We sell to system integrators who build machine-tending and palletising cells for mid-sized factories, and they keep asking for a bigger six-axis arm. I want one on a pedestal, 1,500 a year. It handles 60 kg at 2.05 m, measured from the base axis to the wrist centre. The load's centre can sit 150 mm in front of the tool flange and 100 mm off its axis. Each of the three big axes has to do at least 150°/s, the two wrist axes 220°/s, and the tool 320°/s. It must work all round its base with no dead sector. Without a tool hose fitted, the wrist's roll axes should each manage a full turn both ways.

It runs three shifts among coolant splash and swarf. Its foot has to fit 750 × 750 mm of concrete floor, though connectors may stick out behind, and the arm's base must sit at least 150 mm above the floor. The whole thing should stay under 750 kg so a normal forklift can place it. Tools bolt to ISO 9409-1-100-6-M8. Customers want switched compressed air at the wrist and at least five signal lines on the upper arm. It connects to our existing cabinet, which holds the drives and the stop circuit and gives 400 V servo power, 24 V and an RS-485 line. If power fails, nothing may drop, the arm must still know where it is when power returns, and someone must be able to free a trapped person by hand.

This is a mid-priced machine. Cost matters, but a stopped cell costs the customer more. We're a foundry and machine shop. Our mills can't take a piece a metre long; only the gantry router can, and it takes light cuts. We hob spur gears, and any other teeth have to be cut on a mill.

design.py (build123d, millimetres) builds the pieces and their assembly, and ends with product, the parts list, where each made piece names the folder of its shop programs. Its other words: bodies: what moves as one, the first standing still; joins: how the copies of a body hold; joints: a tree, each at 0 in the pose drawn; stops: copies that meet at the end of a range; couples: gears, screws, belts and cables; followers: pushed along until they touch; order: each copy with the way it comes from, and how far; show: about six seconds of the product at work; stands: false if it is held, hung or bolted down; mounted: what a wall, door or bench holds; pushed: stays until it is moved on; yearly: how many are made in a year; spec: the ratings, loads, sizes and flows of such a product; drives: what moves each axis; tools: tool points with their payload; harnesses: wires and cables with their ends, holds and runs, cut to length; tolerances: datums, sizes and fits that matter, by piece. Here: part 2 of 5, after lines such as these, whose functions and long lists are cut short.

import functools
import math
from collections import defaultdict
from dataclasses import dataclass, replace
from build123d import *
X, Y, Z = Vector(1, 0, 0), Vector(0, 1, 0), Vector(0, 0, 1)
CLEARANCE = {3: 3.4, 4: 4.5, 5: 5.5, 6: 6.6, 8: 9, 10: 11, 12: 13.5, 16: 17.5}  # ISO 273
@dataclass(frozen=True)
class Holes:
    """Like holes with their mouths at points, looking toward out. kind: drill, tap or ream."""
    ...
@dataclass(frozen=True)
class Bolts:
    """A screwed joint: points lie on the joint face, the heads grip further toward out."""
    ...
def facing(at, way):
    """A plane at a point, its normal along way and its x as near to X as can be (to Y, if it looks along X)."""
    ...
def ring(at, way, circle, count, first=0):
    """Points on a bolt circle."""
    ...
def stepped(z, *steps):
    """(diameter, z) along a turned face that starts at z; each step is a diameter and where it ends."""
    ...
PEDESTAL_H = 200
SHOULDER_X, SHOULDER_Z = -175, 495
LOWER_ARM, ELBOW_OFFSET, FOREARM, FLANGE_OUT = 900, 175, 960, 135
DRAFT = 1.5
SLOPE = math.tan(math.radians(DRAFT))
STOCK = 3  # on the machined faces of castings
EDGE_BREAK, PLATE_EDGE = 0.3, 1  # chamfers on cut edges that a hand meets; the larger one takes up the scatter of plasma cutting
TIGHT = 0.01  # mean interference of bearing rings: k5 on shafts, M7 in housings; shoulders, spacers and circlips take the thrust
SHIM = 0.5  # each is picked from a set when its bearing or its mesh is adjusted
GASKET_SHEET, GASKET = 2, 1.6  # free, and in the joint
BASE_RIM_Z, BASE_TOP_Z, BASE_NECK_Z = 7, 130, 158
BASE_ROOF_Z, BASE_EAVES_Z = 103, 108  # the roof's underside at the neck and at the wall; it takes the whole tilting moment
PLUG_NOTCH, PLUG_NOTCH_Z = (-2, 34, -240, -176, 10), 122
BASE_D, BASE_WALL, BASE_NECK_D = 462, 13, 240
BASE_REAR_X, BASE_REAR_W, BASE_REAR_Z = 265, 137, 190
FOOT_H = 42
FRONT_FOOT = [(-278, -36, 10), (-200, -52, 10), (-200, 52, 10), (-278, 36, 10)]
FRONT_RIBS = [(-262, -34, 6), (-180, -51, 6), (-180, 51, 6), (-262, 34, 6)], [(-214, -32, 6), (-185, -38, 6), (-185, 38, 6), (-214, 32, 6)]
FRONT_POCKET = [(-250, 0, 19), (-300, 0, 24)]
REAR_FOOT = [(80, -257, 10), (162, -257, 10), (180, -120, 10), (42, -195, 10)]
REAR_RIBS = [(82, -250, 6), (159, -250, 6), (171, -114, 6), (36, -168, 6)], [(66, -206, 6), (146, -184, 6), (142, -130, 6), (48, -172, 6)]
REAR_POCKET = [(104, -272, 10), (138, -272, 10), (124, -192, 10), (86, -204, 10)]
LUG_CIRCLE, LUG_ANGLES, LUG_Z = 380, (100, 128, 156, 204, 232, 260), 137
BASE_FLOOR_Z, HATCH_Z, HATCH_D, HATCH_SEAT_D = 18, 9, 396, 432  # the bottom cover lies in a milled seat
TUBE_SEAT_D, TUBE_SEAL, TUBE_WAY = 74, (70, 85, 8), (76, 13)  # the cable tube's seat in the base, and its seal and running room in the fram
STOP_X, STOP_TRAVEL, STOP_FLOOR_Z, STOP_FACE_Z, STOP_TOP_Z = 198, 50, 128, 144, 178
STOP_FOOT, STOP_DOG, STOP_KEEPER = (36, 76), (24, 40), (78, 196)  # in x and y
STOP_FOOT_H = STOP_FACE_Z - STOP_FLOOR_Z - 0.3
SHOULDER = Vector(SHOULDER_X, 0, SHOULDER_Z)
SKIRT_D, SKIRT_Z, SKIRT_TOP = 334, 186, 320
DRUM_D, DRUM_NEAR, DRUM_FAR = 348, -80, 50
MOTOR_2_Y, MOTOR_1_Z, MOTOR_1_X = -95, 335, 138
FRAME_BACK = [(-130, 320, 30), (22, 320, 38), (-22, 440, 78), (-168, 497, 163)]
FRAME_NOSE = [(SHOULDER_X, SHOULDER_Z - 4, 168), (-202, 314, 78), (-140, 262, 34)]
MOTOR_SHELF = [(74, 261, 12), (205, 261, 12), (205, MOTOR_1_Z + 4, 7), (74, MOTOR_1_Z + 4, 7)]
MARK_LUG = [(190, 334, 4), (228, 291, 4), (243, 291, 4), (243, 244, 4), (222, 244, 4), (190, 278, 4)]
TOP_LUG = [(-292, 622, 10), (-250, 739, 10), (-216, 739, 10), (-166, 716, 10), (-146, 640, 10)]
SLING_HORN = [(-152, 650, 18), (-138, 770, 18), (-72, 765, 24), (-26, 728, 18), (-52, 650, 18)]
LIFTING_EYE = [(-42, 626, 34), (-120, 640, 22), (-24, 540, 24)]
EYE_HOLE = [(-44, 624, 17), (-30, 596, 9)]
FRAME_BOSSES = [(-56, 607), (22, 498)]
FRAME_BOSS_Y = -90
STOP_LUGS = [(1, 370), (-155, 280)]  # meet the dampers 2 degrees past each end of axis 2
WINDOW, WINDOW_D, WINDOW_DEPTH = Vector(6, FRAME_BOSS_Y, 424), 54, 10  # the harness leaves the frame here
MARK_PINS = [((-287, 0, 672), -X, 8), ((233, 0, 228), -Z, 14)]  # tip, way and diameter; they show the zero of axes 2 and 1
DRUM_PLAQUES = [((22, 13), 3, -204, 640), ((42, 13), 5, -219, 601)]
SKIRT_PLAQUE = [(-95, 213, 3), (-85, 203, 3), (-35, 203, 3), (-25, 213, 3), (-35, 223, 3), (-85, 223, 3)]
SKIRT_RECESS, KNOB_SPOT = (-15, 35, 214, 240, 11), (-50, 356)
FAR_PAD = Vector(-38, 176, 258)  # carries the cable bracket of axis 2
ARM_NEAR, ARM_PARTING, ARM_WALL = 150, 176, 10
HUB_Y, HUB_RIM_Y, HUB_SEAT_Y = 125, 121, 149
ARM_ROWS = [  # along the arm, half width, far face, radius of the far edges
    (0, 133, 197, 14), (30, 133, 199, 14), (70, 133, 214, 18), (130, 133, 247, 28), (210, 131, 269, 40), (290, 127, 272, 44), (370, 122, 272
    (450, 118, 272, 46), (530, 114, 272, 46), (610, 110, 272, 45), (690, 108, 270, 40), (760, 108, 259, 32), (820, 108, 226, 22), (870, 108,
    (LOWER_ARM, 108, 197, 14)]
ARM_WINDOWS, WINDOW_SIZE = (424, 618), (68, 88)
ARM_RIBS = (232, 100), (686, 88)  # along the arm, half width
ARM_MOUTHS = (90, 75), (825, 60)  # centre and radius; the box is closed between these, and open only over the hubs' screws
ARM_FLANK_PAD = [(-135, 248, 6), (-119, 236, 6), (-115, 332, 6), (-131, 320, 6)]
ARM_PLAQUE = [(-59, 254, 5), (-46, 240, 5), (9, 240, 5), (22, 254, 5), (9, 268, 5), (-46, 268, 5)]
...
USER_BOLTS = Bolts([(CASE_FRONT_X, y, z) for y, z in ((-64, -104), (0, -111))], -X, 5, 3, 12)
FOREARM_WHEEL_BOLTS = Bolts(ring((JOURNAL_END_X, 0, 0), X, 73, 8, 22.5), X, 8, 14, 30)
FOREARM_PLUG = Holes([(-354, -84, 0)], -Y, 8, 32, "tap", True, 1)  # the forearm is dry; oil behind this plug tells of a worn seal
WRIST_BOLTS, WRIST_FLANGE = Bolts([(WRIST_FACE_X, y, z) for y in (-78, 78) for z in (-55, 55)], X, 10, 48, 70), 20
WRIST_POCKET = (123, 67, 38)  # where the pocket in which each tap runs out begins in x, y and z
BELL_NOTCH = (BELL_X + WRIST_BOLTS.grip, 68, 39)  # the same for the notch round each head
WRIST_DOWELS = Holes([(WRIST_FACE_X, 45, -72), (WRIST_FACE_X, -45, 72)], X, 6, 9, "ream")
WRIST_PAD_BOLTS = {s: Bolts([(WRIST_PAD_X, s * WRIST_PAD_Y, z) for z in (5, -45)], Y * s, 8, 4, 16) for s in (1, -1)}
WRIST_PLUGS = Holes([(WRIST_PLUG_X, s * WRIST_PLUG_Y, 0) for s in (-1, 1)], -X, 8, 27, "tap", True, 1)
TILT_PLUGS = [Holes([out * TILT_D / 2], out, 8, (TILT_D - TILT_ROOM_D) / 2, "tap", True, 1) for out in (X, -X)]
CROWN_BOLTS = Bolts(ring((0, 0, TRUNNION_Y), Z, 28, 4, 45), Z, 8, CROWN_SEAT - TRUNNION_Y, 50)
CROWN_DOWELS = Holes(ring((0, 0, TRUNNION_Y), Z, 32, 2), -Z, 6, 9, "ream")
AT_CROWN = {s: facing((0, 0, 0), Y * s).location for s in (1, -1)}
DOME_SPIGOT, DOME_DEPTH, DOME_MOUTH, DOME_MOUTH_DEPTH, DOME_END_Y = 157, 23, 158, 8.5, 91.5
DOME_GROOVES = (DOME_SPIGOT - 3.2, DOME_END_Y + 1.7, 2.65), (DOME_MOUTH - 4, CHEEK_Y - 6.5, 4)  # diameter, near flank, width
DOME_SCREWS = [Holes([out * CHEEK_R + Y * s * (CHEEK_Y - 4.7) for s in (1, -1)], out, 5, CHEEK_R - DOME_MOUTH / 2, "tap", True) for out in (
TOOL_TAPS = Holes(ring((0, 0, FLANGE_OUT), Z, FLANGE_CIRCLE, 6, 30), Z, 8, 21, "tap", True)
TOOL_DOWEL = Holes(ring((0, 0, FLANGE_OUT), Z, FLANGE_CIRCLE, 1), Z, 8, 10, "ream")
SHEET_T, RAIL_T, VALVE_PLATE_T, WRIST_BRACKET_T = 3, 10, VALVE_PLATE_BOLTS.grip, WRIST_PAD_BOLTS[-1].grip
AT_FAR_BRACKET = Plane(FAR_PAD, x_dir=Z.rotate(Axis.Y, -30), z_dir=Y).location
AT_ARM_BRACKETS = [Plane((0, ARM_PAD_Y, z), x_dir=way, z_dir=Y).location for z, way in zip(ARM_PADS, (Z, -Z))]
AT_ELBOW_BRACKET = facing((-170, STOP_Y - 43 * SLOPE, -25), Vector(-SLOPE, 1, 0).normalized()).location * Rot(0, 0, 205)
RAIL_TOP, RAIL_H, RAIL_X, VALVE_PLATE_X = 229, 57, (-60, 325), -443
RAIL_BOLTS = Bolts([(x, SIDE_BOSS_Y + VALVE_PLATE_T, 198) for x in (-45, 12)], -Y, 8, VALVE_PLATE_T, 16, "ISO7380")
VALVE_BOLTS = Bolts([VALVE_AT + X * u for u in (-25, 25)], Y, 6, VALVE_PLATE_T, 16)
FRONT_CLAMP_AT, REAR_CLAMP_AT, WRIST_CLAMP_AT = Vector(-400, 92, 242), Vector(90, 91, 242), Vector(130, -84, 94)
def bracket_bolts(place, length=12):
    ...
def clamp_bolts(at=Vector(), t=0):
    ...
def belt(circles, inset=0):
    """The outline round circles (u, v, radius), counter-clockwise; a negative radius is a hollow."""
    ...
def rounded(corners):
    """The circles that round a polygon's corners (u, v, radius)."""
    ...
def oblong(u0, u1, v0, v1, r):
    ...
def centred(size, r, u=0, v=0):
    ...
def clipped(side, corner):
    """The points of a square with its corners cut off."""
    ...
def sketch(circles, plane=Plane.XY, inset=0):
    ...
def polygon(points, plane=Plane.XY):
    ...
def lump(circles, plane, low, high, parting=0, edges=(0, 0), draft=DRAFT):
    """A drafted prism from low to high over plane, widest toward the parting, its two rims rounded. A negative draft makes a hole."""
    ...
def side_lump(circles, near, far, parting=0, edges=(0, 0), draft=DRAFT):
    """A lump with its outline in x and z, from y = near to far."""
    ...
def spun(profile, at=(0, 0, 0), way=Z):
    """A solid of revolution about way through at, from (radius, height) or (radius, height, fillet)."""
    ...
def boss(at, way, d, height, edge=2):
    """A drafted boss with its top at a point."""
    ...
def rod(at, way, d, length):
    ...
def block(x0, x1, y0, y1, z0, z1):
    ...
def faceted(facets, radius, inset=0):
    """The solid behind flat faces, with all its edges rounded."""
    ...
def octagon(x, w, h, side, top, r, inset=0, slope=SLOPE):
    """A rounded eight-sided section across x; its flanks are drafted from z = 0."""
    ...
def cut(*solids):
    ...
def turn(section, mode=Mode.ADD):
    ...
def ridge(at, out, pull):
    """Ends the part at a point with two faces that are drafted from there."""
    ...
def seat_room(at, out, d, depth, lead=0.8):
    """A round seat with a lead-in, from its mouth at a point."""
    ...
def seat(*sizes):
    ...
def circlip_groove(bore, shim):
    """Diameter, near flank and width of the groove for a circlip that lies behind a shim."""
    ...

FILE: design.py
def drill(*sets):
    tools = []
    for holes in sets:
        r, pilot, deep = holes.d / 2, holes.pilot / 2, holes.pilot_depth
        floor = [(0, -deep - 1), (r, -deep - 1)] if holes.through else [(0, -deep - 0.6 * pilot), (pilot, -deep)]
        step = [(pilot, -holes.depth), (r, -holes.depth)] if deep > holes.depth else []
        tool = spun([*floor, *step, (r, 1), (0, 1)])
        tools += [facing(p, holes.out) * tool for p in holes.points]
    cut(*tools)


def slot_place(dowels):
    """On the floor of the second dowel's hole, with x toward the first."""
    first, second = map(Vector, dowels.points)
    return Plane(second - dowels.out * dowels.depth, x_dir=first - second, z_dir=dowels.out)


def dowel_slot(dowels):
    extrude(sketch([(s * DOWEL_PLAY, 0, dowels.d / 2) for s in (1, -1)], slot_place(dowels)), dowels.depth, dir=dowels.out, mode=Mode.SUBTRACT)


def blend(part, feature, radius):
    """Adds a feature, and fillets the seam that it makes with what was there."""
    add(feature)
    fillet(part.edges(Select.NEW), radius)


# ================================================================ the skin: outer bodies as cast or moulded
def far_side(circles):
    return [(u, -v, r) for u, v, r in circles[::-1]]


FEET = [rounded(FRONT_FOOT), rounded(REAR_FOOT), far_side(rounded(REAR_FOOT))]
MOTOR_2_PAD = centred((186, 186), 22, SHOULDER_X, SHOULDER_Z)


@functools.cache
def base_skin():
    r = BASE_D / 2
    with BuildPart() as rear:
        add(lump(oblong(100, BASE_REAR_X + 5.5, -BASE_REAR_W, BASE_REAR_W, 9), Plane.XY, BASE_RIM_Z, BASE_REAR_Z, edges=(0, 3), draft=1.1))
        cut(spun([(0, BASE_TOP_Z - 4), (224, BASE_TOP_Z - 4, 6), (236, 200), (0, 200)]))  # the stop pin swings through here
    with BuildPart() as part:
        add(spun([(0, BASE_RIM_Z), (r, BASE_RIM_Z), (r - 3, 94, 20), (r - 22, BASE_TOP_Z, 5), (BASE_NECK_D / 2 + 1, BASE_TOP_Z, 5),
                  (BASE_NECK_D / 2, BASE_NECK_Z + STOCK), (0, BASE_NECK_Z + STOCK)]))
        add(rear.part)
        add(lump(centred(STOP_KEEPER, 8, STOP_X), Plane.XY, BASE_TOP_Z - 14, STOP_FACE_Z + STOCK))
        add([lump(centred((34, 24), 4, BASE_REAR_X - 20, s * (BASE_REAR_W - 13)), Plane.XY, 3, BASE_RIM_Z + 1, BASE_RIM_Z + 1, (1.5, 0)) for s in (1, -1)])
        cut(lump(oblong(*PLUG_NOTCH), Plane.XY, PLUG_NOTCH_Z, BASE_TOP_Z + 1, edges=(4, 0), draft=-8))
        ribs = [[rounded(c) for c in FRONT_RIBS], [rounded(c) for c in REAR_RIBS], [far_side(rounded(c)) for c in REAR_RIBS]]
        for foot, (low, high), pocket in zip(FEET, ribs, (FRONT_POCKET, REAR_POCKET, far_side(REAR_POCKET))):
            add(lump(foot, Plane.XY, -STOCK, FOOT_H + 2, BASE_RIM_Z, (0, 3)))
            add(Solid.make_loft([Plane.XY.offset(FOOT_H - 4) * belt(low), Plane.XY.offset(BASE_TOP_Z + 4) * belt(high)], ruled=True))
            cut(lump(pocket, Plane.XY, FOOT_H + 2, BASE_TOP_Z + 10, draft=-2))
        blend(part, [boss((X * LUG_CIRCLE / 2 + Z * LUG_Z).rotate(Axis.Z, a), Z, 28, 10) for a in LUG_ANGLES], 3)
        blend(part, [boss(p, Z, 22, 26, 6) for p in ring((0, 0, BASE_NECK_Z - 4), Z, BASE_NECK_D - 4, 12, 15)], 3)
    return part.part


@functools.cache
def frame_skin():
    r = DRUM_D / 2
    with BuildPart() as skirt:
        add(rod((0, 0, 150), Z, SKIRT_D, 200))
        split(bisect_by=Plane((0, 0, SKIRT_TOP), z_dir=(0, -SLOPE, 1)), keep=Keep.BOTTOM)
        fillet(skirt.faces().sort_by(Axis.Z)[-1].edges(), 22)
        split(bisect_by=Plane((0, 0, SKIRT_Z - 5.5), z_dir=(0, -SLOPE, -1)), keep=Keep.BOTTOM)
        split(bisect_by=Plane.XZ, keep=Keep.TOP)
        mirror(about=Plane.XZ)
    with BuildPart() as part:
        add(spun([(0, -DRUM_FAR - STOCK), (r - 1.5, -DRUM_FAR - STOCK), (r, 0), (r - 2.2, -DRUM_NEAR, 18), (152, -DRUM_NEAR, 2), (149, 75, 2),
                  (143, 75, 2), (138, 88, 5), (0, 88)], SHOULDER, -Y))
        blend(part, side_lump(FRAME_BACK, -73, 46, edges=(18, 10)), 10)
        blend(part, side_lump(FRAME_NOSE, -50, 34, edges=(24, 12)), 10)
        blend(part, skirt.part, 4)
        blend(part, side_lump(rounded(MOTOR_SHELF), -68, 68, edges=(5, 5)), 5)
        blend(part, side_lump(MOTOR_2_PAD, MOTOR_2_Y - STOCK, DRUM_NEAR), 3)
        blend(part, side_lump(rounded(MARK_LUG), -12, 12, edges=(3, 3)), 4)
        blend(part, side_lump(rounded(TOP_LUG), -14, 14, edges=(7, 7)), 8)
        blend(part, side_lump(LIFTING_EYE, -11, 11, edges=(6, 6)), 8)
        add(side_lump(oblong(-218, -150, 650, 682, 8), -62, 10, edges=(5, 0)))
        cut(side_lump(EYE_HOLE, -20, 20, draft=-8) - spun([(0, -30), (r - 0.2, -30), (r + 0.6, 0), (r - 0.2, 30), (0, 30)], SHOULDER, Y))
        add(side_lump(rounded(SLING_HORN), -17, 17, edges=(12, 12)))
        cut(side_lump([(-92, 722, 24), (-120, 790, 40)], -30, -4, edges=(0, 8), draft=-20))
        add([boss((x, FRAME_BOSS_Y - 2, z), -Y, 24, 92) for x, z in FRAME_BOSSES])
        add([spun([(0, -24), (d / 2, -24), (d / 2, -0.5, 1.5), (0, 0)], tip, way) for tip, way, d in MARK_PINS])
        blend(part, boss((KNOB_SPOT[0], -92, KNOB_SPOT[1]), -Y, 56, 40, 14), 4)
        blend(part, [boss(SHELF_TAP.points[0], -Y, 28, 12), *[boss(p, -Y, 32, 10) for p in SKIRT_PLUG.points + DRUM_PLUG_TAPS.points]], 2)
        add([boss(WINDOW - Y * 2, -Y, COLLAR_D, 60), *[side_lump(centred(*plaque), -89.5, -70, edges=(1, 0)) for plaque in DRUM_PLAQUES]])
        add(side_lump(rounded(SKIRT_PLAQUE), -180, -130) & rod((0, 0, SKIRT_Z), Z, SKIRT_D + 4, 50))
        cut(side_lump(oblong(*SKIRT_RECESS), -175, -161, edges=(0, 1.5), draft=-5), side_lump(centred((18, 8), 3, *KNOB_SPOT), -95, -89, draft=-5))
        add([spun([(0, -120), (30, -120), (16, 0, 2), (0, 0)], (x, ARM_NEAR - 4, z), Y) for x, z in STOP_LUGS])
        blend(part, boss(FAR_PAD + Y * STOCK, Y, 46, 40), 5)
    return part.part


def arm_section(z, w, far, r, inset=0):
    near, top = w - (ARM_PARTING - ARM_NEAR) * SLOPE, w - (far - ARM_PARTING) * SLOPE
    half = [(near, ARM_NEAR, 20), (w, ARM_PARTING, 60), (top, far, r)]
    return Plane.XY.offset(z) * belt(rounded(half + [(-u, v, r) for u, v, r in half[::-1]]), inset)


def damper_post(low=-2):
    return lump([(u, v, r - low * SLOPE) for u, v, r in centred(DAMPER_POST, 6)], Plane.XY, low, DAMPER_T, low)


@functools.cache
def lower_arm_skin():
    with BuildPart() as part:
        add(Solid.make_loft([arm_section(*row) for row in ARM_ROWS]))
        for row, way in ((ARM_ROWS[0], Y), (ARM_ROWS[-1], -Y)):
            half = Face(arm_section(*row)).split(Plane.YZ, Keep.TOP)
            revolve(half, Axis((0, 0, row[0]), way), 180)
            add(spun([(0, HUB_RIM_Y - STOCK), (row[1] - 4, HUB_RIM_Y - STOCK), (row[1] - 2.5, ARM_NEAR + 20), (0, ARM_NEAR + 20)], (0, 0, row[0]), Y))
        add([side_lump(oblong(-w, w, z - 4, z + 4, 3.5), ARM_NEAR - 4, ARM_NEAR + 2, ARM_PARTING, (2, 0)) for z, w in ARM_RIBS])
        add(side_lump(rounded(ARM_PLAQUE), ARM_NEAR - 2, ARM_NEAR + 2, ARM_PARTING, (1, 0)))
        add(side_lump(rounded(ARM_FLANK_PAD), ARM_NEAR + 10, ARM_PARTING + 24, ARM_PARTING, (4, 4)))
        add([place * damper_post() for place in AT_DAMPERS])
    return part.part


def scallop(y, z, length, grow=0):
    """The hollow round a cover screw; it runs out toward the rear."""
    side, floor = math.copysign(1, y), COVER_X + COVER_LIP
    rows = [(floor, 0, 11), (floor + 0.6 * length, 2.5, 10), (floor + length + grow, 15, 5)]
    rows = [(-200, 0, 11), *rows] if grow else rows
    return Solid.make_loft([Plane.YZ.offset(x) * belt([(y + side * out, z, r + grow), (y + side * 50, z, r + grow + 14)]) for x, out, r in rows], ruled=True)


@functools.cache
def cover_body(inset=0):
    """The outside of the cover or, with an inset, its core."""
    with BuildPart() as part:
        add(faceted(UPPER_FACETS, 12, inset))
        if inset:
            add(faceted(LOWER_FACETS, 12, inset))
        else:
            blend(part, faceted(LOWER_FACETS, 12), 8)
        ridge((COVER_X - (40 if inset else 6), 0, 0), -X, Y)
        cut(*[scallop(*spot, inset) for spot in COVER_SPOTS])
        if not inset:
            add(side_lump([(66, -316, 19), (84, -292, 10), (30, -300, 10)], -5, 5, edges=(2, 2)))  # lifting tab
            add(side_lump(COVER_RIB, -124, -90, edges=(2.5, 0)))
    return part.part


def round_drum(gap, near, far):
    """The elbow's drum with its flanks, so much larger, from y = near to far."""
    r = ELBOW_DRUM_D / 2 + gap
    return Solid.extrude(sketch([(0, ELBOW.Z, r), (-200, ELBOW.Z, r + 200 * SLOPE)], Plane.XZ.offset(-near)), Y * (far - near))


@functools.cache
def arm_housing_skin():
    r, front = ELBOW_DRUM_D / 2, CASE_X - STOCK
    with BuildPart() as drum:
        add(round_drum(0, 0, 100))
        extrude(polygon([(front, MOTOR_3_Y - 6), (r + 1, MOTOR_3_Y - 1), (r + 1, ELBOW_FACE_Y + 1), (front, ELBOW_FACE_Y + 6)]), -400, mode=Mode.INTERSECT)
    with BuildPart() as part:
        add(lump([(u, v, r + 1.2) for u, v, r in rounded([(y, z, 12) for y, z in RIM])], Plane.YZ, front, COVER_X, front))
        cut(lump([(u, v, r - 17) for u, v, r in rounded([(y, z, 24) for y, z in RIM])], Plane.YZ, WRIST_MOTOR_X - 3, COVER_X + 1, front, (3, 0), -2))
        cut(lump(rounded([(-158, -135, 12), (5, -135, 12), (5, -290, 12), (-120, -290, 12), (-158, -268, 12)]), Plane.YZ, NECK_SEAT_X, COVER_X, front, (4, 0),
                 -2))
        add([lump(centred((MOTOR_PAD, MOTOR_PAD), 16, y, z), Plane.YZ, WRIST_MOTOR_X - 4, WRIST_MOTOR_X + STOCK, front) for _, y, z in WRIST_MOTORS.values()])
        add(lump(oblong(DRUM_ROOT[0] + 5, 121, -53, -33, 5), Plane.YZ, WRIST_MOTOR_X - 4, COVER_X, front))  # under the cover's collar
        add(lump(oblong(*RIM_PAD), Plane.YZ, WRIST_MOTOR_X - 4, COVER_X, front))
        add(drum.part)
        add(lump(oblong(112, STOP_Y - 0.2, -44, -2, 4), Plane.YZ, front, STOP_REAR_X, front, (0, 2)))
        for side in (-1, 1):
            for x, z in SIDE_BOSSES:
                extrude(sketch([(x, z, 13), (front - 20, z, 15)], Plane.XZ.offset(side * 115)), side * (SIDE_BOSS_Y + 2 - 115))
        split(bisect_by=Plane.YZ.offset(front), keep=Keep.TOP)
    return part.part


@functools.cache
def gear_case_skin():
    rear = CASE_X + STOCK
    with BuildPart() as part:
        add(faceted(CASE_FACETS, 10))
        split(bisect_by=Plane.YZ.offset(rear), keep=Keep.BOTTOM)
        blend(part, spun([(0, NECK_X - STOCK), (87, NECK_X - STOCK), (98, CASE_FRONT_X + 2), (0, CASE_FRONT_X + 2)], way=X), 4)
        # Carries the zero mark of axis 4
        blend(part, spun([(0, NECK_X + 1), (7, NECK_X + 1, 3), (10, CASE_FRONT_X + 2), (0, CASE_FRONT_X + 2)], (0, -71, -58), X), 3)
        blend(part, lump(rounded(STOP_RIDGE), Plane.YZ, -226, rear, rear, (4, 0)), 5)
        blend(part, lump(oblong(-88, -66, 100, 138, 5), Plane.YZ, CASE_FRONT_X - 2, -205, rear, (2, 0)), 5)
        floor = CASE_X - GEAR_CASE_BOLTS.grip - 2
        add(lump(CASE_LUG, Plane.YZ, floor, rear, rear))
        fillet(part.edges(Select.NEW).filter_by_position(Axis.X, floor + 1, rear - 1), 4)
        cut(*[lump([(y, z, 9), (y * 1.4, z * 1.4, 22)], Plane.YZ, CASE_FRONT_X - 3, floor, rear, draft=-1.2) for y, z in CASE_SPOTS])
    return part.part


@functools.cache
def forearm_skin():
    with BuildPart() as part:
        add(Solid.make_loft([octagon(*row, slope=2 * SLOPE if row in BELL_ROWS[2:4] else SLOPE) for row in BELL_ROWS + TUBE_ROWS[1:]], ruled=True))
        add(lump(oblong(BELL_X - 20, -730, -36, 36, 5), Plane.XY, 70, BELL[1] + 4, edges=(0, 2)))
        ridge((BELL_X - 4.9, 0, 0), -X, Z)
        add(spun([(0, -404), (52, -404), (64, -380, 30), (82, -364, 20), (87, NECK_X + 2), (60 + STOCK, NECK_X + 3), (60 + STOCK, -320),
                  (45 + STOCK, -319), (45 + STOCK, JOURNAL_END_X + 2), (0, JOURNAL_END_X + 3.5)], way=X))
        add(lump(oblong(-355, -342, -76, -60, 3), Plane.XY, -62, -20, edges=(2, 0)))  # carries the zero mark of axis 4
        add([lump(oblong(-456, -388, s * 52, s * 63.5, 4), Plane.XY, -26, 26, edges=(2, 2)) for s in (1, -1)])
    return part.part


@functools.cache
def wrist_skin():
    with BuildPart() as slot:
        flank = [(SLOT_FLOOR_X + 1, 24), (112, 90), (112, 100), (-100, 100)]
        extrude(polygon([(SLOT_FLOOR_X, 0), *flank, *[(x, -z) for x, z in flank[::-1]]], Plane.XZ), 60, both=True)
        half = [(-110, SLOT_Y, 3), (41.5, SLOT_Y, 4), (56.5, THROAT_Y, 6), (130, THROAT_Y, 3)]
        add(lump(rounded(half + far_side(half)), Plane.XY, -100, 100, draft=-DRAFT), mode=Mode.INTERSECT)
    with BuildPart() as part:
        add(Solid.make_loft([octagon(*row) for row in WRIST_ROWS[:4]]))
        add(Solid.make_loft([octagon(*row) for row in WRIST_ROWS[3:]], ruled=True))
        revolve(Face(octagon(*WRIST_ROWS[0])).split(Plane.XY, Keep.TOP), Axis((0, 0, 0), -Y), 180)
        add(lump(oblong(172, 210, -36, 36, 5), Plane.XY, 70, BELL[1] + 4, edges=(0, 2)))
        barrel = [(0, CHEEK_Y + STOCK + 2), (CHEEK_R - 3, CHEEK_Y + STOCK - 0.5), (CHEEK_R, CHEEK_Y - 1.5)]
        add(spun([*barrel, *[(r, -y) for r, y in barrel[::-1]]], way=Y))
        ridge((WRIST_FACE_X + 4.9, 0, 0), X, Z)
        cut(slot.part)
        cut(*[spun([(0, 40), (48, 40), (89, 78, 20), (89, 124, 12), (48, 158), (0, 158)], (0, 0, z), X) for z in (-140, 140)])  # the flange swings in here
        for side in (-1, 1):
            add(lump(centred((WRIST_PAD_W, 28), 5, WRIST_PAD_X, side * (WRIST_PAD_Y + STOCK - 14)), Plane.XY, -58, 58, edges=(3, 3)))
            blend(part, spun([(0, 70), (14, 70), (12, -WRIST_PLUG_X - 0.5, 3), (0, -WRIST_PLUG_X)], (0, side * WRIST_PLUG_Y, 0), -X), 5)
    return part.part


# ================================================================ the hollows of the castings
@functools.cache
def base_room():
    r, under_neck = BASE_D / 2 - BASE_WALL, CARRIER_1_Z - CARRIER_1.grip - STOCK
    with BuildPart() as part:
        add(spun([(0, -10), (HATCH_D / 2, -10), (HATCH_D / 2, BASE_FLOOR_Z), (r, BASE_FLOOR_Z, 4), (r - 3, 90, 15), (r - 16, BASE_EAVES_Z, 14),
                  (145, BASE_ROOF_Z, 100), (104, BASE_ROOF_Z, 5), (101, under_neck, 3), (0, under_neck)]))
        add(lump(oblong(165, BASE_REAR_X - 17, BASE_WALL - BASE_REAR_W, BASE_REAR_W - BASE_WALL, 12), Plane.XY, BASE_FLOOR_Z + 1, BASE_EAVES_Z + 1,
                 edges=(4, 4)))
        cut(*[lump([(u, v, r + 12) for u, v, r in pocket], Plane.XY, -11, BASE_TOP_Z, BASE_TOP_Z) for pocket in (REAR_POCKET, far_side(REAR_POCKET))])
    return part.part

def base_window():
    return Solid.extrude(sketch(oblong(-95, 95, 44, 108, 10), Plane.YZ.offset(BASE_REAR_X - 30)), X * 60)


@functools.cache
def frame_cores():
    """The gear room of axis 1 with the cable way, and the gear room of axis 2."""
    r = REDUCER_1.pilot / 2 - STOCK
    with BuildPart() as skirt:
        add(spun([(0, 140), (r, 140), (r, 219), (154, 225, 6), (154, SKIRT_ROOF_Z, 14), (36, SKIRT_ROOF_Z), (34, 420, 20), (0, 420)]))
        add(rod((MOTOR_1_X, 0, 269), Z, 64, 100))
        add(side_lump([(WINDOW.X, WINDOW.Z + 3, 27), (WINDOW.X, WINDOW.Z - 45, 27)], -58, 12, edges=(14, 10)))
        add(boss(WINDOW - Y * 40, -Y, WINDOW_D - 2 * STOCK - 2, 100))
        ridge((0, 0, 141), -Z, Y)
    r = REDUCER_2.pilot / 2 - STOCK
    drum = spun([(0, -140), (52, -140), (54, DRUM_FLOOR_Y), (154, DRUM_FLOOR_Y, 8), (154, 12, 4), (r, 18), (r, 53), (r - 2, 100), (0, 100)], SHOULDER, Y)
    return skirt.part, drum


@functools.cache
def lower_arm_core():
    with BuildPart() as part:
        add(Solid.make_loft([arm_section(*row, ARM_WALL) for row in ARM_ROWS[2:-2]]))
        for (z, w, *_), mouth in zip((ARM_ROWS[0], ARM_ROWS[-1]), ARM_MOUTHS):
            add(spun([(0, HUB_SEAT_Y + STOCK), (w - 13, HUB_SEAT_Y + STOCK, 3), (w - 13, 182), (0, 182)], (0, 0, z), Y))
            add(side_lump([(0, z, w - 14), (0, *mouth)], 178, 300, ARM_PARTING))
        add([boss((0, 300, z), Y, ARM_ACCESS_D, 70) for z in ARM_PADS])
        w, h = WINDOW_SIZE
        add([side_lump(oblong(-w / 2, w / 2, z - h / 2, z + h / 2, 25), ARM_NEAR - 30, ARM_NEAR + 15, ARM_PARTING) for z in ARM_WINDOWS])
        cut(*[boss((0, ARM_PAD_Y + STOCK, z), Y, 44, 14) for z in ARM_PADS], *[boss((x, ARM_NEAR + DAMPER_WALL, z), Y, 62, 12) for x, z, _ in DAMPERS])
    return part.part


@functools.cache
def cover_core():
    with BuildPart() as part:
        add(cover_body(COVER_WALL))
        cut(round_drum(DRUM_GAP + COVER_WALL, DRUM_STRIP_Y - 1, 150))
        add(round_drum(DRUM_GAP, DRUM_ROOT[0], 150))
        ridge((COVER_X - 39, 0, 0), -X, Y)
    return part.part


@functools.cache
def gear_case_core():
    rear, motor = CASE_X + 30, WRIST_MOTORS[4]
    with BuildPart() as part:
        add(spun([(0, NECK_X - 40), (65, NECK_X - 40), (67, NECK_X - 4), (67, NECK_SEATS[0] - STOCK), (62, NECK_SEATS[0] - STOCK), (62, NECK_SEATS[1] + STOCK),
                  (67, NECK_SEATS[1] + STOCK), (67, CASE_FLOOR_X), (98, CASE_FLOOR_X, 2), (100, CASE_X + STOCK), (99, rear), (0, rear)], way=X))
        for circles, floor in (([(IDLER.Y, IDLER.Z, 51), (motor.Y, motor.Z, 21)], -152), ([(IDLER.Y, IDLER.Z, 21), (-15, -50, 30)], CASE_FLOOR_X),
                               (oblong(-86, 86, 20, 146, 28), -206)):
            add(lump(circles, Plane.YZ, floor, rear - 2, CASE_X + STOCK))
    return part.part


BELL_POCKET, BELL_FLOOR_X = [(SIDE_Y, 0, 44), (0, 30, 42), (-SIDE_Y, 0, 44), (0, -30, 42)], TUBE_SEATS[0] - 10
FOREARM_CORE_D, CHAMBER_D = 46, DOME_SPIGOT - 2 * STOCK


@functools.cache
def forearm_core():
    with BuildPart() as part:
        add(rod((BELL_FLOOR_X - 5, 0, 0), X, FOREARM_CORE_D, 545))
        add(Solid.make_loft([octagon(*row, 7) for row in (TUBE_ROWS[0], (-350, *TUBE_ROWS[1][1:]))], ruled=True))
        extrude(sketch(BELL_POCKET, Plane.YZ.offset(BELL_FLOOR_X)), 90, dir=-X)
        ridge((BELL_FLOOR_X - 88, 0, 0), -X, Z)
        ridge((JOURNAL_END_X + 44, 0, 0), X, Z)
    return part.part


@functools.cache
def wrist_cores():
    """The two gear chambers, and the oil room behind the fork."""
    half = [(25, CHEEK_BOSS_Y), (45, CHEEK_BOSS_Y, 2), (47, CHEEK_FLOOR_Y, 2), (CHAMBER_D / 2, CHEEK_FLOOR_Y, 3), (CHAMBER_D / 2, 127), (0, 135)]
    chambers = spun([*[(r, -h, *e) for r, h, *e in half[::-1]], *half], way=Y)
    with BuildPart() as oil:
        extrude(sketch([(0, 14, 28), (-6, 0, 28), (0, -14, 28), (6, 0, 28)], Plane.YZ.offset(92)), 150)
        ridge((240, 0, 0), X, Z)
    return chambers, oil.part


# ================================================================ pedestal
FLOOR_OUTLINE, TOP_OUTLINE = clipped(FLOOR_W, 15), clipped(TOP_W, 95)


def make_floor_plate():
    with BuildPart() as part:
        extrude(polygon(FLOOR_OUTLINE), PLATE_T)
        chamfer(part.edges().filter_by(Plane.XY), PLATE_EDGE)
        cut(rod((0, 0, 0), Z, 400, PLATE_T))
        drill(ANCHORS.clear)
    return part.part


PEDESTAL_DRUM_H, PEDESTAL_WALL = PEDESTAL_H - PAD[2] - 2 * PLATE_T, 10


def make_pedestal_drum():
    with BuildPart() as part:
        with BuildSketch():
            Circle(PEDESTAL_D / 2)
            Circle(PEDESTAL_D / 2 - PEDESTAL_WALL, mode=Mode.SUBTRACT)
        extrude(amount=PEDESTAL_DRUM_H)
    return part.part


def make_top_plate():
    with BuildPart() as part:
        extrude(polygon(TOP_OUTLINE), PLATE_T)
        chamfer(part.edges().filter_by(Plane.XY), PLATE_EDGE)
        cut(rod((0, 0, 0), Z, 120, PLATE_T))  # vents the drum
        drill(PAD_WAYS)
    return part.part


def make_pedestal_pad():
    with BuildPart() as part:
        Box(*PAD, align=(Align.CENTER, Align.CENTER, Align.MAX))
        seat((0, 0, 0), Z, GUIDE_SLEEVE[1], GUIDE_DEPTH)
        drill(PAD_TAP)
    return part.part


# ================================================================ links
STOP_POCKET = (STOP_FOOT[0] + 0.6, STOP_FOOT[1] + 2 * STOP_TRAVEL)
STOP_FACE = (STOP_KEEPER[0] + 4, STOP_KEEPER[1] + 8)


def make_base():
    with BuildPart() as part:
        add(base_skin())
        cut(base_room(), base_window())
        cut(block(-300, 300, -300, 300, -10, 0), block(BASE_REAR_X, 300, -150, 150, 1, 200), rod((0, 0, BASE_NECK_Z), Z, 260, 10))
        cut(rod((0, 0, CARRIER_1_Z - CARRIER_1.grip), -Z, 196, 8), *[rod(p, Z, 32, 6) for p in FOOT_BOLTS.heads])
        cut(seat_room((0, 0, BASE_NECK_Z), Z, REDUCER_1.carrier_d, BASE_NECK_Z - CARRIER_1_Z),
            seat_room((0, 0, CARRIER_1_Z - CARRIER_1.grip), -Z, TUBE_SEAT_D, 30),
            rod((0, 0, HATCH_Z), -Z, HATCH_SEAT_D, HATCH_Z + 1), *[seat_room(foot, -Z, GUIDE_SLEEVE[1], GUIDE_DEPTH) for foot in FOOT_BOLTS.points[1:]])
        extrude(sketch(centred(STOP_FACE, 10, STOP_X), Plane.XY.offset(STOP_FACE_Z)), 50, mode=Mode.SUBTRACT)
        extrude(sketch(centred(STOP_POCKET, 7, STOP_X), Plane.XY.offset(STOP_FLOOR_Z)), 50, mode=Mode.SUBTRACT)
        drill(FOOT_BOLTS.clear, CARRIER_1.clear, BOTTOM_BOLTS.tapped(BASE_FLOOR_Z - HATCH_Z), POST_BOLTS.tapped(), BOX_BOLTS.tapped(), EARTH_BOLT.tapped(),
              KEEPER_BOLTS.tapped(), BASE_LUG_TAPS, BASE_PLUGS, DRAIN_WELL, DRAIN_PLUG)
        drill(DRAIN_WAY)
    return part.part


def make_stop_block():
    with BuildPart() as part:
        extrude(sketch(centred(STOP_FOOT, 8)), STOP_FOOT_H)
        extrude(sketch(centred(STOP_DOG, 2)), STOP_TOP_Z - STOP_FLOOR_Z)
    return part.part


def make_frame():
    with BuildPart() as part:
        add(frame_skin())
        cut(*frame_cores())
        cut(rod((0, 0, SKIRT_Z), -Z, 350, 10), block(MOTOR_1_X - 66, 215, -75, 75, MOTOR_1_Z, MOTOR_1_Z + 8), rod(STOP_PIN_AT, -Z, 44, 20),
            rod(SHOULDER + Y * DRUM_FAR, Y, DRUM_D + 4, 5), rod(SHOULDER + Y * MOTOR_2_Y, -Y, 260, 5), rod(FAR_PAD, Y, 50, 5),
            *[rod((x, FRAME_BOSS_Y, z), -Y, 26, 5) for x, z in FRAME_BOSSES], rod(WINDOW, -Y, COLLAR_D + 4, 5))
        cut(seat_room((0, 0, SKIRT_Z), -Z, REDUCER_1.pilot, 36), seat_room((0, 0, SKIRT_ROOF_Z), -Z, *TUBE_SEAL[1:]), rod((0, 0, SKIRT_ROOF_Z), Z, *TUBE_WAY),
            seat_room((MOTOR_1_X, 0, MOTOR_1_Z), Z, MIDDLE_MOTOR.pilot, 6), seat_room(SHOULDER + Y * DRUM_FAR, Y, REDUCER_2.pilot, 38),
            seat_room(SHOULDER + Y * MOTOR_2_Y, -Y, LARGE_MOTOR.pilot, 6), seat_room(WINDOW, -Y, WINDOW_D, WINDOW_DEPTH),
            seat_room(STOP_PIN_AT, -Z, STOP_PIN_D, STOP_SOCKET))
        drill(CASE_1.tapped(), CASE_2.tapped(), MOTOR_1_BOLTS.tapped(), MOTOR_2_BOLTS.tapped(), FRAME_BOSS_TAPS, SHELF_TAP, COLLAR_BOLTS.tapped(),
              DRUM_PLUG_TAPS, SKIRT_PLUG, ROOF_PLUGS, STOP_PIN_TAP, TIE_MOUNT_BOLT.tapped(), bracket_bolts(AT_FAR_BRACKET).tapped())
    return part.part


def make_stop_pin():
    d, middle, width = STOP_GROOVE
    with BuildPart() as part:
        turn(STOP_PIN.section)
        turn(band(d, STOP_PIN_D, -middle - width / 2, -middle + width / 2), Mode.SUBTRACT)
    return part.part


def make_lower_arm():
    with BuildPart() as part:
        add(lower_arm_skin())
        cut(lower_arm_core())
        for (z, w, *_), reducer in ((ARM_ROWS[0], REDUCER_2), (ARM_ROWS[-1], REDUCER_3)):
            cut(rod((0, HUB_RIM_Y, z), -Y, 2 * w, 5), rod((0, HUB_SEAT_Y, z), Y, 2 * w - 34, 4))
            seat((0, HUB_RIM_Y, z), -Y, reducer.carrier_d, HUB_Y - HUB_RIM_Y)
        cut(*[rod((0, ARM_PAD_Y, z), Y, 50, 5) for z in ARM_PADS])
        drill(CARRIER_2.clear, CARRIER_3.clear, ARM_DRAINS, DAMPER_BOLTS.tapped(), *[bracket_bolts(at).tapped() for at in AT_ARM_BRACKETS])
    return part.part


SHAFT_WAYS = Holes([at + X * WRIST_MOTOR_X for at in WRIST_MOTORS.values()], X, 32, WRIST_MOTOR_X - CASE_X, through=True)
SLIP = 0.02  # the play of outer rings that stand still under their load and are pushed in by hand: G6
IDLER_BORE, IDLER_RELIEF, IDLER_REAR_DEPTH, SHAFT_BORE, BELL_BORE = 32 + SLIP, 27, 8, 32 + SLIP, 55 + SLIP
MOTOR_3_FACE_D, NECK_BORE, FOREARM_BORE, CHEEK_BORE, SIDE_BORE = 162, 140 - 2 * TIGHT, 55 - TIGHT, 70 - TIGHT, 52 + SLIP
CHEEK_LIP_D, CHEEK_SEAL_Y, CHEEK_FACE_D, CASE_SPOT_D = 56, CHEEK_SEAT_Y - CHEEK_SEAL[2], 173, 17
CHEEK_GROOVE, SIDE_GROOVE, SHAFT_GROOVE = circlip_groove(70, CHEEK_SHIM_Y), circlip_groove(52, SIDE_SHIM_X), circlip_groove(32, SHAFT_SHIM_X)
SHAFT_MOUTH = X * (WRIST_MOTOR_X - 3)
# An anvil backs the idler's shaft through this hole while its gear and rear bearing are pressed on; a cap then shuts it, behind the user bracket
ANVIL_WAY, ANVIL_CAP = Holes([IDLER + X * CASE_FRONT_X], -X, 10, IDLER_FROM - 1 - CASE_FRONT_X, "ream", True), 4
NECK_WAY = Holes([NECK_AT + X * NECK_BOLTS.grip], X, 36, NECK_BOLTS.grip, through=True)


def make_arm_housing():
    with BuildPart() as part:
        add(arm_housing_skin())
        split(bisect_by=Plane.YZ.offset(CASE_X), keep=Keep.TOP)
        cut(rod(ELBOW + Y * ELBOW_FACE_Y, Y, ELBOW_DRUM_D + 1, 7), rod(ELBOW + Y * MOTOR_3_Y, -Y, MOTOR_3_FACE_D, 8),
            *[block(CASE_X - 1, COVER_X, s * SIDE_BOSS_Y, s * 140, 25, 150) for s in (1, -1)])
        seat(ELBOW + Y * ELBOW_FACE_Y, Y, REDUCER_3.pilot, ELBOW_FACE_Y - ELBOW_FLOOR_Y)
        seat(ELBOW + Y * MOTOR_3_Y, -Y, MIDDLE_MOTOR.pilot, ELBOW_FLOOR_Y - MOTOR_3_Y)
        cut(block(RIM_X, COVER_X + 1, -200, 200, -330, 200) - block(RIM_X, COVER_X + 1, *DRUM_ROOT))
        for at in WRIST_MOTORS.values():
            extrude(sketch(centred((MOTOR_FACE, MOTOR_FACE), 10, at.Y, at.Z), Plane.YZ.offset(WRIST_MOTOR_X)), 20, dir=X, mode=Mode.SUBTRACT)
            seat(at + X * WRIST_MOTOR_X, X, SMALL_MOTOR.pilot, 5)
        seat(IDLER + X * CASE_X, -X, IDLER_BORE, IDLER_REAR_DEPTH)
        seat(SHAFT_MOUTH, X, SHAFT_BORE, SHAFT_MOUTH.X - SHAFT_SEAT_X)
        d, flank, width = SHAFT_GROOVE
        cut(rod(IDLER + X * CASE_X, X, IDLER_RELIEF, IDLER_REAR_DEPTH + 1), rod(X * CASE_X, X, IDLER_RELIEF, 5), rod(X * flank, X, d, width))
        drill(CASE_3.tapped(), MOTOR_3_BOLTS.tapped(), *[b.tapped() for b in WRIST_MOTOR_BOLTS.values()], SHAFT_WAYS, NECK_WAY, NECK_BOLTS.clear,
              GEAR_CASE_BOLTS.tapped(), CASE_REAR_BOLT.clear, CASE_DOWELS, COVER_BOLTS.tapped(), SIDE_BOSS_TAPS, VALVE_PLATE_BOLTS.tapped(), *ELBOW_PLUGS)
        dowel_slot(CASE_DOWELS)
    return part.part


def make_gear_case():
    """A casting of its own, so that the gears can go in from the rear."""
    with BuildPart() as part:
        add(gear_case_skin())
        cut(gear_case_core())
        cut(block(CASE_X, 0, -200, 200, -200, 200), rod((NECK_X, 0, 0), -X, 200, 5), *[rod(p, -X, CASE_SPOT_D, 4) for p in GEAR_CASE_BOLTS.heads])
        seat((NECK_X, 0, 0), -X, 150, 12)
        seat((NECK_X + 12, 0, 0), -X, NECK_BORE, NECK_SEATS[0] - NECK_X - 12)
        seat((CASE_FLOOR_X, 0, 0), X, NECK_BORE, CASE_FLOOR_X - NECK_SEATS[1])
        seat(IDLER + X * CASE_FLOOR_X, X, IDLER_BORE, CASE_FLOOR_X - IDLER_FROM)
        cut(rod(IDLER + X * (IDLER_FROM - 1), X, IDLER_RELIEF, 2))
        drill(GEAR_CASE_BOLTS.clear, CASE_REAR_BOLT.tapped(), replace(CASE_DOWELS, out=X), USER_BOLTS.tapped(), bracket_bolts(AT_ELBOW_BRACKET).tapped(),
              ANVIL_WAY, *CASE_PLUGS)
    return part.part


LIFTING_HOLE = Holes([(66, -5, -319)], -Y, 14, 10, through=True)
# The sealed room round the four motors breathes through membrane plugs
VENTS = Holes([(182.6, y, z) for y in (-60, 60) for z in (-30, 25)], X, 8, 7, through=True)


def make_elbow_cover():
    with BuildPart() as part:
        add(cover_body())
        cut(cover_core())
        split(bisect_by=Plane.YZ.offset(COVER_X), keep=Keep.TOP)
        drill(COVER_BOLTS.clear, LIFTING_HOLE, VENTS)
    return part.part


JOURNAL = stepped(JOURNAL_END_X, (90 + 2 * TIGHT, NECK_X + 12), (120, NECK_X - 1))
BELL_HOLES, BELL_DOWELS = WRIST_BOLTS.clear.seen_from(Pos(FOREARM, 0, 0)), replace(WRIST_DOWELS, out=-X).seen_from(Pos(FOREARM, 0, 0))


def corner_pockets(x0, y0, z0, x1):
    """Four pockets, milled in from both sides."""
    return [Solid.extrude(sketch(oblong(x0, x1, v * z0, v * 110, 7), Plane.XZ.offset(-s * y0)), Y * s * 60) for s in (1, -1) for v in (1, -1)]


def make_forearm():
    (d, end), (_, step), (track, _), (_, shoulder) = JOURNAL
    with BuildPart() as part:
        add(forearm_skin())
        cut(forearm_core())
        split(bisect_by=Plane.YZ.offset(BELL_X), keep=Keep.TOP)
        cut(spun([(0, end), (d / 2 - 1, end), (d / 2, end - 1), (d / 2, step), (track / 2 - 1, step), (track / 2, step - 1), (track / 2, shoulder),
                  (100, shoulder), (100, 0), (0, 0)], way=X))
        seat((end, 0, 0), X, FOREARM_BORE, end - FOREARM_SEATS[1])
        seat((BELL_FLOOR_X, 0, 0), -X, BELL_BORE, FOREARM_SEATS[0] - BELL_FLOOR_X)
        for x, out in zip(FOREARM_SEATS, (-X, X)):
            seat(X * x, out, DRIVE_TUBE_SEAL[1], DRIVE_TUBE_SEAL[2] + 1, 0.5)
        cut(*corner_pockets(*BELL_NOTCH, BELL_NOTCH[0] + 30))
        drill(FOREARM_WHEEL_BOLTS.tapped(), BELL_HOLES, BELL_DOWELS, FOREARM_PLUG)
    return part.part


def make_wrist_housing():
    with BuildPart() as part:
        add(wrist_skin())
        cut(*wrist_cores())
        tools = []
        for s in (1, -1):
            cheek = [(0, 40), *stepped(40, (CHEEK_LIP_D, CHEEK_SEAL_Y), (CHEEK_SEAL[1], CHEEK_SEAT_Y - 0.5)), (CHEEK_SEAL[1] + 1, CHEEK_SEAT_Y),
                     (CHEEK_BORE, CHEEK_SEAT_Y), (CHEEK_BORE, CHEEK_BOSS_Y - 0.8),
                     *stepped(CHEEK_BOSS_Y, (CHEEK_BORE + 1.6, CHEEK_Y - DOME_DEPTH), (DOME_SPIGOT, CHEEK_Y - DOME_MOUTH_DEPTH - 0.5)),
                     *stepped(CHEEK_Y - DOME_MOUTH_DEPTH, (DOME_MOUTH, CHEEK_Y - 0.8)), (DOME_MOUTH + 1.6, CHEEK_Y), *stepped(CHEEK_Y, (CHEEK_FACE_D, 126)),
                     (0, 126)]
            (small, start), (middle, first), (large, second) = SIDE_WAYS
            bore = [(0, start), *stepped(start, (small, first), (middle, second), (large, SIDE_SEAT_X - SHIM), (SIDE_BORE, WRIST_FACE_X - 0.5)),
                    *stepped(WRIST_FACE_X, (SIDE_BORE + 1, 200)), (0, 200)]
            tools += [spun([(d / 2, y) for d, y in cheek], way=Y * s), spun([(d / 2, x) for d, x in bore], Y * s * SIDE_Y, X),
                      *[rod(at + way * flank, way, d, width)
                        for at, way, (d, flank, width) in ((Vector(), Y * s, CHEEK_GROOVE), (Y * s * SIDE_Y, X, SIDE_GROOVE))],
                      block(80, 120, s * WRIST_PAD_Y, s * 125, -70, 70)]
        cut(*tools, *corner_pockets(*WRIST_POCKET, WRIST_FACE_X - WRIST_FLANGE), block(WRIST_FACE_X, 210, -130, 130, -100, 100))
        drill(WRIST_BOLTS.tapped(WRIST_FLANGE), WRIST_DOWELS, *[b.tapped() for b in WRIST_PAD_BOLTS.values()], WRIST_PLUGS, *DOME_SCREWS)
        dowel_slot(WRIST_DOWELS)
    return part.part


DOME_R, DOME_SEAT_R, DOME_NECK_R = 85.1, (DOME_SPIGOT - 0.12) / 2, (DOME_MOUTH - 0.3) / 2
DOME_TURNED = [(DOME_SEAT_R - 0.4, DOME_END_Y), (DOME_SEAT_R, DOME_END_Y + 0.6), (DOME_SEAT_R, CHEEK_Y - DOME_MOUTH_DEPTH),
               (DOME_NECK_R, CHEEK_Y - DOME_MOUTH_DEPTH + 0.4), (DOME_NECK_R, CHEEK_Y), (DOME_R, CHEEK_Y)]
DOME_OUTSIDE = [(85, CHEEK_Y + 2), (73, DOME_Y - 13, 50), (56, DOME_Y - 5, 30), (43, DOME_Y - 2), (41.5, DOME_Y), (37.5, DOME_Y), (36, DOME_Y - 1.5),
                (0, DOME_Y - 1.5)]
DOME_INSIDE = [(0, DOME_Y - 6), (49, DOME_Y - 6, 10), (73.4, CHEEK_Y + 3, 6), (74, DOME_END_Y - 1.5)]


def dome_pad():
    """A flat pad at the dome's rear edge, with a rib along one side."""
    return [lump(oblong(*outline), Plane.XY, CHEEK_Y + 1, top, edges=(0, 1.5))
            for outline, top in (((60, 80, -26, 22, 3), DOME_Y - 10), ((58, 81, 19, 25, 2.5), DOME_Y - 6))]


def make_wrist_dome():
    with BuildPart() as part:
        add(spun([(0, DOME_END_Y), *DOME_TURNED, *DOME_OUTSIDE]))
        add(dome_pad())
        cut(spun([*DOME_INSIDE, (0, DOME_INSIDE[-1][1])]))
        for d, flank, width in DOME_GROOVES:
            turn(band(d, DOME_MOUTH, flank, flank + width), Mode.SUBTRACT)
    return part.part


BOX_OUTLINE, BOX_WINDOW = oblong(-BOX_W / 2, BOX_W / 2, -BOX_H / 2, BOX_H / 2, 8), oblong(-95, 95, -55, 5, 10)
PANEL_TAPS = PANEL_BOLTS.tapped().seen_from(Pos(0, 0, -BOX_L - GASKET))


def box_casting():
    with BuildPart() as part:
        add(lump(BOX_OUTLINE, Plane.XY, -2, BOX_L + 2, -2, draft=BOX_DRAFT))
        add([lump(centred((BOX_W + 5, 6), 2.9, v=v), Plane.XY, -2, BOX_L - 4, -2, draft=BOX_DRAFT) for v in BOX_RIBS])
        add(lump(oblong(*BOX_PAD[:2], BOX_H / 2 - 10, BOX_PAD[2], 4), Plane.XY, -2, BOX_L + 2, -2, draft=BOX_DRAFT))
        cut(lump(oblong(13 - BOX_W / 2, BOX_W / 2 - 13, 13 - BOX_H / 2, BOX_H / 2 - 13, 6), Plane.XY, BOX_FLOOR, BOX_L + 3, edges=(3, 0), draft=-DRAFT))
        cut(lump(BOX_WINDOW, Plane.XY, -3, BOX_FLOOR + 1, -3, draft=-3))
    return part.part


def make_connection_box():
    with BuildPart() as part:
        add(box_casting())
        add(block(-BOX_W, BOX_W, -BOX_H, BOX_H, 0, BOX_L), mode=Mode.INTERSECT)
        cut(rod(EARTH_BOLT.clear.seen_from(AT_BOX).points[0], Z, EARTH_SEAT[0], 2))
        drill(*[holes.seen_from(AT_BOX) for holes in (BOX_BOLTS.clear, EARTH_BOLT.clear)], PANEL_TAPS, BOX_LID_TAPS)
    return part.part

def make_damper():
    with BuildPart() as part:
        add(lump(rounded(DAMPER_OUTLINE), Plane.XY, 0, DAMPER_T, draft=1))
        cut(damper_post(0))
    return part.part


# ================================================================ gears, shafts and other turned pieces
def half_tooth(gear, teeth, radius):
    """Half the angle that an involute tooth takes at a radius."""
    pressure = math.radians(gear.pressure)
    there = math.acos(min(1, gear.module * teeth / 2 * math.cos(pressure) / radius))
    return (math.pi / 2 + 2 * gear.shift * math.tan(pressure) - gear.backlash / gear.module) / teeth + math.tan(pressure) - pressure - math.tan(there) + there


def hob(gear, low, high):
    """Cuts the gaps of a spur gear; a tooth stands on +x."""
    tip, root = gear.tip_d / 2 + 0.05, gear.tip_d / 2 - 2.25 * gear.module
    start = max(root, gear.r * math.cos(math.radians(gear.pressure)))
    edges = []
    for k in range(gear.teeth):
        def at(radius, side, tooth=k):
            angle = 2 * math.pi * tooth / gear.teeth + side * half_tooth(gear, gear.teeth, radius)
            return Vector(radius * math.cos(angle), radius * math.sin(angle), low)
        for side in (-1, 1):
            edges.append(Edge.make_three_point_arc(*[at(r, side) for r in (start, (start + tip) / 2, tip)]))
            if start > root:
                edges.append(Edge.make_line(at(root, side), at(start, side)))
        edges += [Edge.make_line(at(tip, -1), at(tip, 1)), Edge.make_line(at(root, 1), at(root, -1, k + 1))]
    teeth, plane = Wire(edges), Plane.XY.offset(low)
    if gear.rim:
        turn(band(2 * root - 1, 2 * tip, low, high), Mode.SUBTRACT)
        add(Solid.extrude(Face(teeth, [Wire.make_circle(root - 0.5, plane)]), Z * (high - low)))
    else:
        cut(Solid.extrude(Face(Wire.make_circle(tip + 1, plane), [teeth]), Z * (high - low)))


def bevel_flank(gear):
    """(half width, height over the pitch cone) of a bevel gear's gap at its heel, from the root up: the involute of the back cone."""
    teeth = gear.teeth / math.cos(gear.cone)
    pitch_r, points = gear.module * teeth / 2, []
    for height in (-0.85, -0.6, -0.3, 0.1, 0.55, 1.05):
        radius = pitch_r + (height + gear.shift) * gear.module
        angle = math.pi / teeth - half_tooth(gear, teeth, radius)
        points.append((radius * math.sin(angle), radius * math.cos(angle) - pitch_r))
    return [(0, (gear.shift - 1.2) * gear.module), *points]


def bevel_point(gear, scale, across, height):
    """A point of the gap on +x, from the apex."""
    sin, cos = math.sin(gear.cone), math.cos(gear.cone)
    return Vector(gear.cone_length * sin + height * cos, across, gear.cone_length * cos - height * sin) * scale


def bevel(gear, apex=0, first=0, heel=1.03):
    """Cuts the gaps of a straight bevel gear, the first one so many degrees from +x."""
    wires = []
    for scale in (toe(gear) - 0.04, heel):
        (root, *left), (_, *right) = [[bevel_point(gear, scale, side * t, h) + Z * apex for t, h in bevel_flank(gear)] for side in (1, -1)]
        over = bevel_point(gear, scale, 0, (1.3 + gear.shift) * gear.module) + Z * apex
        wires.append(Wire([Edge.make_spline(left), Edge.make_three_point_arc(left[-1], over, right[-1]),
                           Edge.make_spline(right[::-1]), Edge.make_three_point_arc(right[0], root, left[0])]))
    gap = Solid.make_loft(wires, ruled=True)
    cut(*[gap.rotate(Axis.Z, first + k * 360 / gear.teeth) for k in range(gear.teeth)])


def key_seat(width, shaft, middle, length):
    with BuildSketch(Plane((shaft / 2 - KEYS[width][1], 0, middle), x_dir=Z, z_dir=X)) as slot:
        SlotOverall(length, width)
    extrude(slot.sketch, width, mode=Mode.SUBTRACT)


def keyway(width, bore):
    cut(block(0, bore / 2 + KEYS[width][2], -width / 2, width / 2, -200, 200))


def make_round(piece):
    with BuildPart() as part:
        turn(piece.section)
        if piece.keyway:
            keyway(*piece.keyway)
        for sizes in piece.key_seats:
            key_seat(*sizes)
        if piece.teeth:
            hob(*piece.teeth)
    return part.part


PINION_PIN_HOLE = Holes([(PINION_SOCKET / 2, 0, PINION_PIN_Z)], X, 4, PINION_SOCKET, "ream", True)


def make_motor_pinion(axis):
    with BuildPart() as part:
        add(make_round(MOTOR_PINIONS[axis]))
        drill(PINION_PIN_HOLE)
    return part.part


AT_FOREARM_WHEEL = facing((JOURNAL_END_X, 0, 0), X).location


def make_forearm_wheel():
    with BuildPart() as part:
        turn(FOREARM_WHEEL.section)
        drill(FOREARM_WHEEL_BOLTS.clear.seen_from(AT_FOREARM_WHEEL))
        hob(*FOREARM_WHEEL.teeth)
    return part.part


SIDE_SHAFT_TAP, SPINDLE_TAP = Holes([(0, 0, SIDE_END_X)], Z, 8, 16, "tap"), Holes([(0, 0, SPINDLE_END)], Z, 10, 18, "tap")
FLANGE_BOLT, SHAFT_BOLT = Bolts([(0, 0, FLANGE_SEAT)], Z, 10, FLANGE_WASHER[2], 35), Bolts([(SHAFT_SHIM_X, 0, 0)], X, 6, 1.6, 12, "ISO7380")
DRIVE_SHAFT_TAP = Holes([(0, 0, SHAFT_L)], Z, 6, 12, "tap")
MITRE_HEEL = 1.1


def make_drive_shaft():
    with BuildPart() as part:
        add(make_round(DRIVE_SHAFT))
        drill(DRIVE_SHAFT_TAP)
    return part.part


def make_side_shaft():
    with BuildPart() as part:
        add(make_round(SIDE_SHAFT))
        drill(SIDE_SHAFT_TAP)
        bevel(BEVEL_PINION)
    return part.part


def make_crown_wheel():
    inner, outer, floor = CROWN_RELIEF
    with BuildPart() as part:
        turn(CROWN_WHEEL.section)
        turn([(inner / 2, 70), (outer / 2, 70), (outer / 2, floor), (inner / 2, floor)], Mode.SUBTRACT)
        drill(CROWN_BOLTS.clear, CROWN_DOWELS)
        bevel(CROWN, SIDE_Y)
    return part.part


def make_mitre_gear():
    with BuildPart() as part:
        turn(MITRE_GEAR.section)
        drill(CROWN_BOLTS.tapped(), replace(CROWN_DOWELS, out=Z))
        bevel(MITRE, heel=MITRE_HEEL)
    return part.part


def make_spindle():
    with BuildPart() as part:
        add(make_round(SPINDLE))
        drill(SPINDLE_TAP)
        bevel(MITRE, first=180 / MITRE.teeth)
    return part.part


MITRE_WAY, SLEEVE_WAY = (MITRE_D + 0.6, TILT_W - 5), (CHEEK_SEAL[0] + 1, TILT_W - TRUNNION_Y)
TILT_TAPS = CROWN_BOLTS.tapped(14).seen_from(AT_CROWN[1].inverse())
TILT_DOWELS = replace(CROWN_DOWELS, out=Z).seen_from(AT_CROWN[1].inverse())


def make_tilt_body():
    with BuildPart() as part:
        turn(TILT_BODY.section)
        add(block(-TILT_D, TILT_D, -TILT_W, TILT_W, TILT_BACK, TILT_NOSE), mode=Mode.INTERSECT)
        seat((0, -TILT_W, 0), -Y, MITRE_BORE, TILT_W - MITRE_SHOULDER, 0.5)
        cut(rod((0, -TILT_W, 0), Y, *MITRE_WAY), rod((0, TILT_W, 0), -Y, *SLEEVE_WAY))
        drill(TILT_TAPS, TILT_DOWELS, *TILT_PLUGS)
    return part.part


def make_tool_flange():
    with BuildPart() as part:
        add(make_round(TOOL_FLANGE))
        drill(TOOL_TAPS, TOOL_DOWEL)
    return part.part


AT_NECK, AT_COLLAR = facing(NECK_AT, -X).location, facing(WINDOW, -Y).location


def make_cable_collar():
    with BuildPart() as part:
        turn(CABLE_COLLAR.section)
        drill(COLLAR_BOLTS.clear.seen_from(AT_COLLAR))
    return part.part


def make_cable_neck():
    with BuildPart() as part:
        turn(CABLE_NECK.section)
        drill(NECK_BOLTS.tapped().seen_from(AT_NECK))
    return part.part


# ================================================================ sheet metal
@dataclass(frozen=True)
class Sheet:
    """A flat outline with its cut holes (u, v, d), windows and drilled holes. Each bend (u where it starts, +90 up or -90 down) crosses the flat along v."""

    t: float
    outline: list
    holes: tuple = ()
    windows: tuple = ()
    bends: tuple = ()
    drilled: tuple = ()
    radius: float = 0  # inside the bends, if not one thickness

    @property
    def flat(self):
        tools = [sketch(w) for w in self.windows] + [Face(Wire.make_circle(d / 2, Plane((u, v, 0)))) for u, v, d in self.holes]
        return sketch(self.outline).cut(*tools).face() if tools else sketch(self.outline)


def k_factor(t, radius):
    return 0.38 if radius <= t else 0.43


def bend_length(t, radius=0):
    """Of a square bend."""
    return math.pi / 2 * ((radius or t) + k_factor(t, radius) * t)


def make_sheet(sheet):
    t, r, allowance = sheet.t, sheet.radius or sheet.t, bend_length(sheet.t, sheet.radius)
    with BuildPart() as part:
        extrude(sheet.flat, t, dir=Z)
        for start, angle in sheet.bends[::-1]:
            hinge = Axis((start, 0, t + r), -Y) if angle > 0 else Axis((start, 0, -r), Y)
            flanges = split(bisect_by=Plane.YZ.offset(start + allowance), keep=Keep.TOP, mode=Mode.PRIVATE).solids()
            split(bisect_by=Plane.YZ.offset(start), keep=Keep.BOTTOM)
            revolve(part.faces().group_by(Axis.X)[-1], hinge, abs(angle))
            add([flange.translate(-X * allowance).rotate(hinge, abs(angle)) for flange in flanges])
        if sheet.drilled:
            drill(*sheet.drilled)
    return part.part


def cut_for(bolts, place=Location()):
    """The clearance holes of a joint, in a sheet that lies at place."""
    holes = bolts.clear.seen_from(place)
    return [(p.X, p.Y, holes.d) for p in holes.points]


def cable_bracket(reach, height):
    first = reach - 2 * SHEET_T
    second = first + bend_length(SHEET_T) + height - 4 * SHEET_T
    tie = second + bend_length(SHEET_T) + 15
    return Sheet(SHEET_T, oblong(-10, tie + 11, -18, 18, 4), cut_for(bracket_bolts(Location())), [oblong(tie - 4, tie + 4, s * 9, s * 25, 2) for s in (1, -1)],
                 ((first, 90), (second, -90)))


def motor_lid(motor):
    scallops = [(p.X, p.Y, 2 * motor.scallop) for p in ring((0, 0, 0), Z, motor.circle, 4, 45)]
    return Sheet(LID_T, rounded([(u, v, 4) for u, v in clipped(motor.side, motor.corner)]), cut_for(motor.lid_bolts) + scallops)


def tab(face_y, clamp, t, radius):
    """For a plate whose near face lies at face_y, with u = z and v = x: where its tab's bend starts, where the tab ends, and the clamp's holes."""
    start = clamp.Z - t - radius
    middle = start + bend_length(t, radius) + abs(face_y - clamp.Y) - radius
    return start, middle + 20, [(middle + p.Y, clamp.X, CLEARANCE[6]) for p in clamp_bolts().points]


def upright(y):
    return Plane((0, y, 0), x_dir=Z, z_dir=Y).location


def valve_plate(radius=14):
    (start, front_end, holes), (_, rear_end, rear_holes) = [tab(SIDE_BOSS_Y, at, VALVE_PLATE_T, radius) for at in (FRONT_CLAMP_AT, REAR_CLAMP_AT)]
    top, front, rear = start - 4, FRONT_CLAMP_AT.X, REAR_CLAMP_AT.X
    corners = [(183, VALVE_PLATE_X), (top, VALVE_PLATE_X), (top, front - 18), (front_end, front - 18), (front_end, front + 18), (top, front + 18),
               (top, rear - 14), (rear_end, rear - 14), (rear_end, rear + 12), (184, rear + 12), (140, -94), (30, -94), (30, -126), (135, -190), (145, -378),
               (183, -402)]
    holes += rear_holes + [h for b in (VALVE_PLATE_BOLTS, VALVE_BOLTS, RAIL_BOLTS) for h in cut_for(b, upright(SIDE_BOSS_Y))]
    return Sheet(VALVE_PLATE_T, rounded([(u, v, 3) for u, v in corners]), holes, bends=((start, -90),), radius=radius)
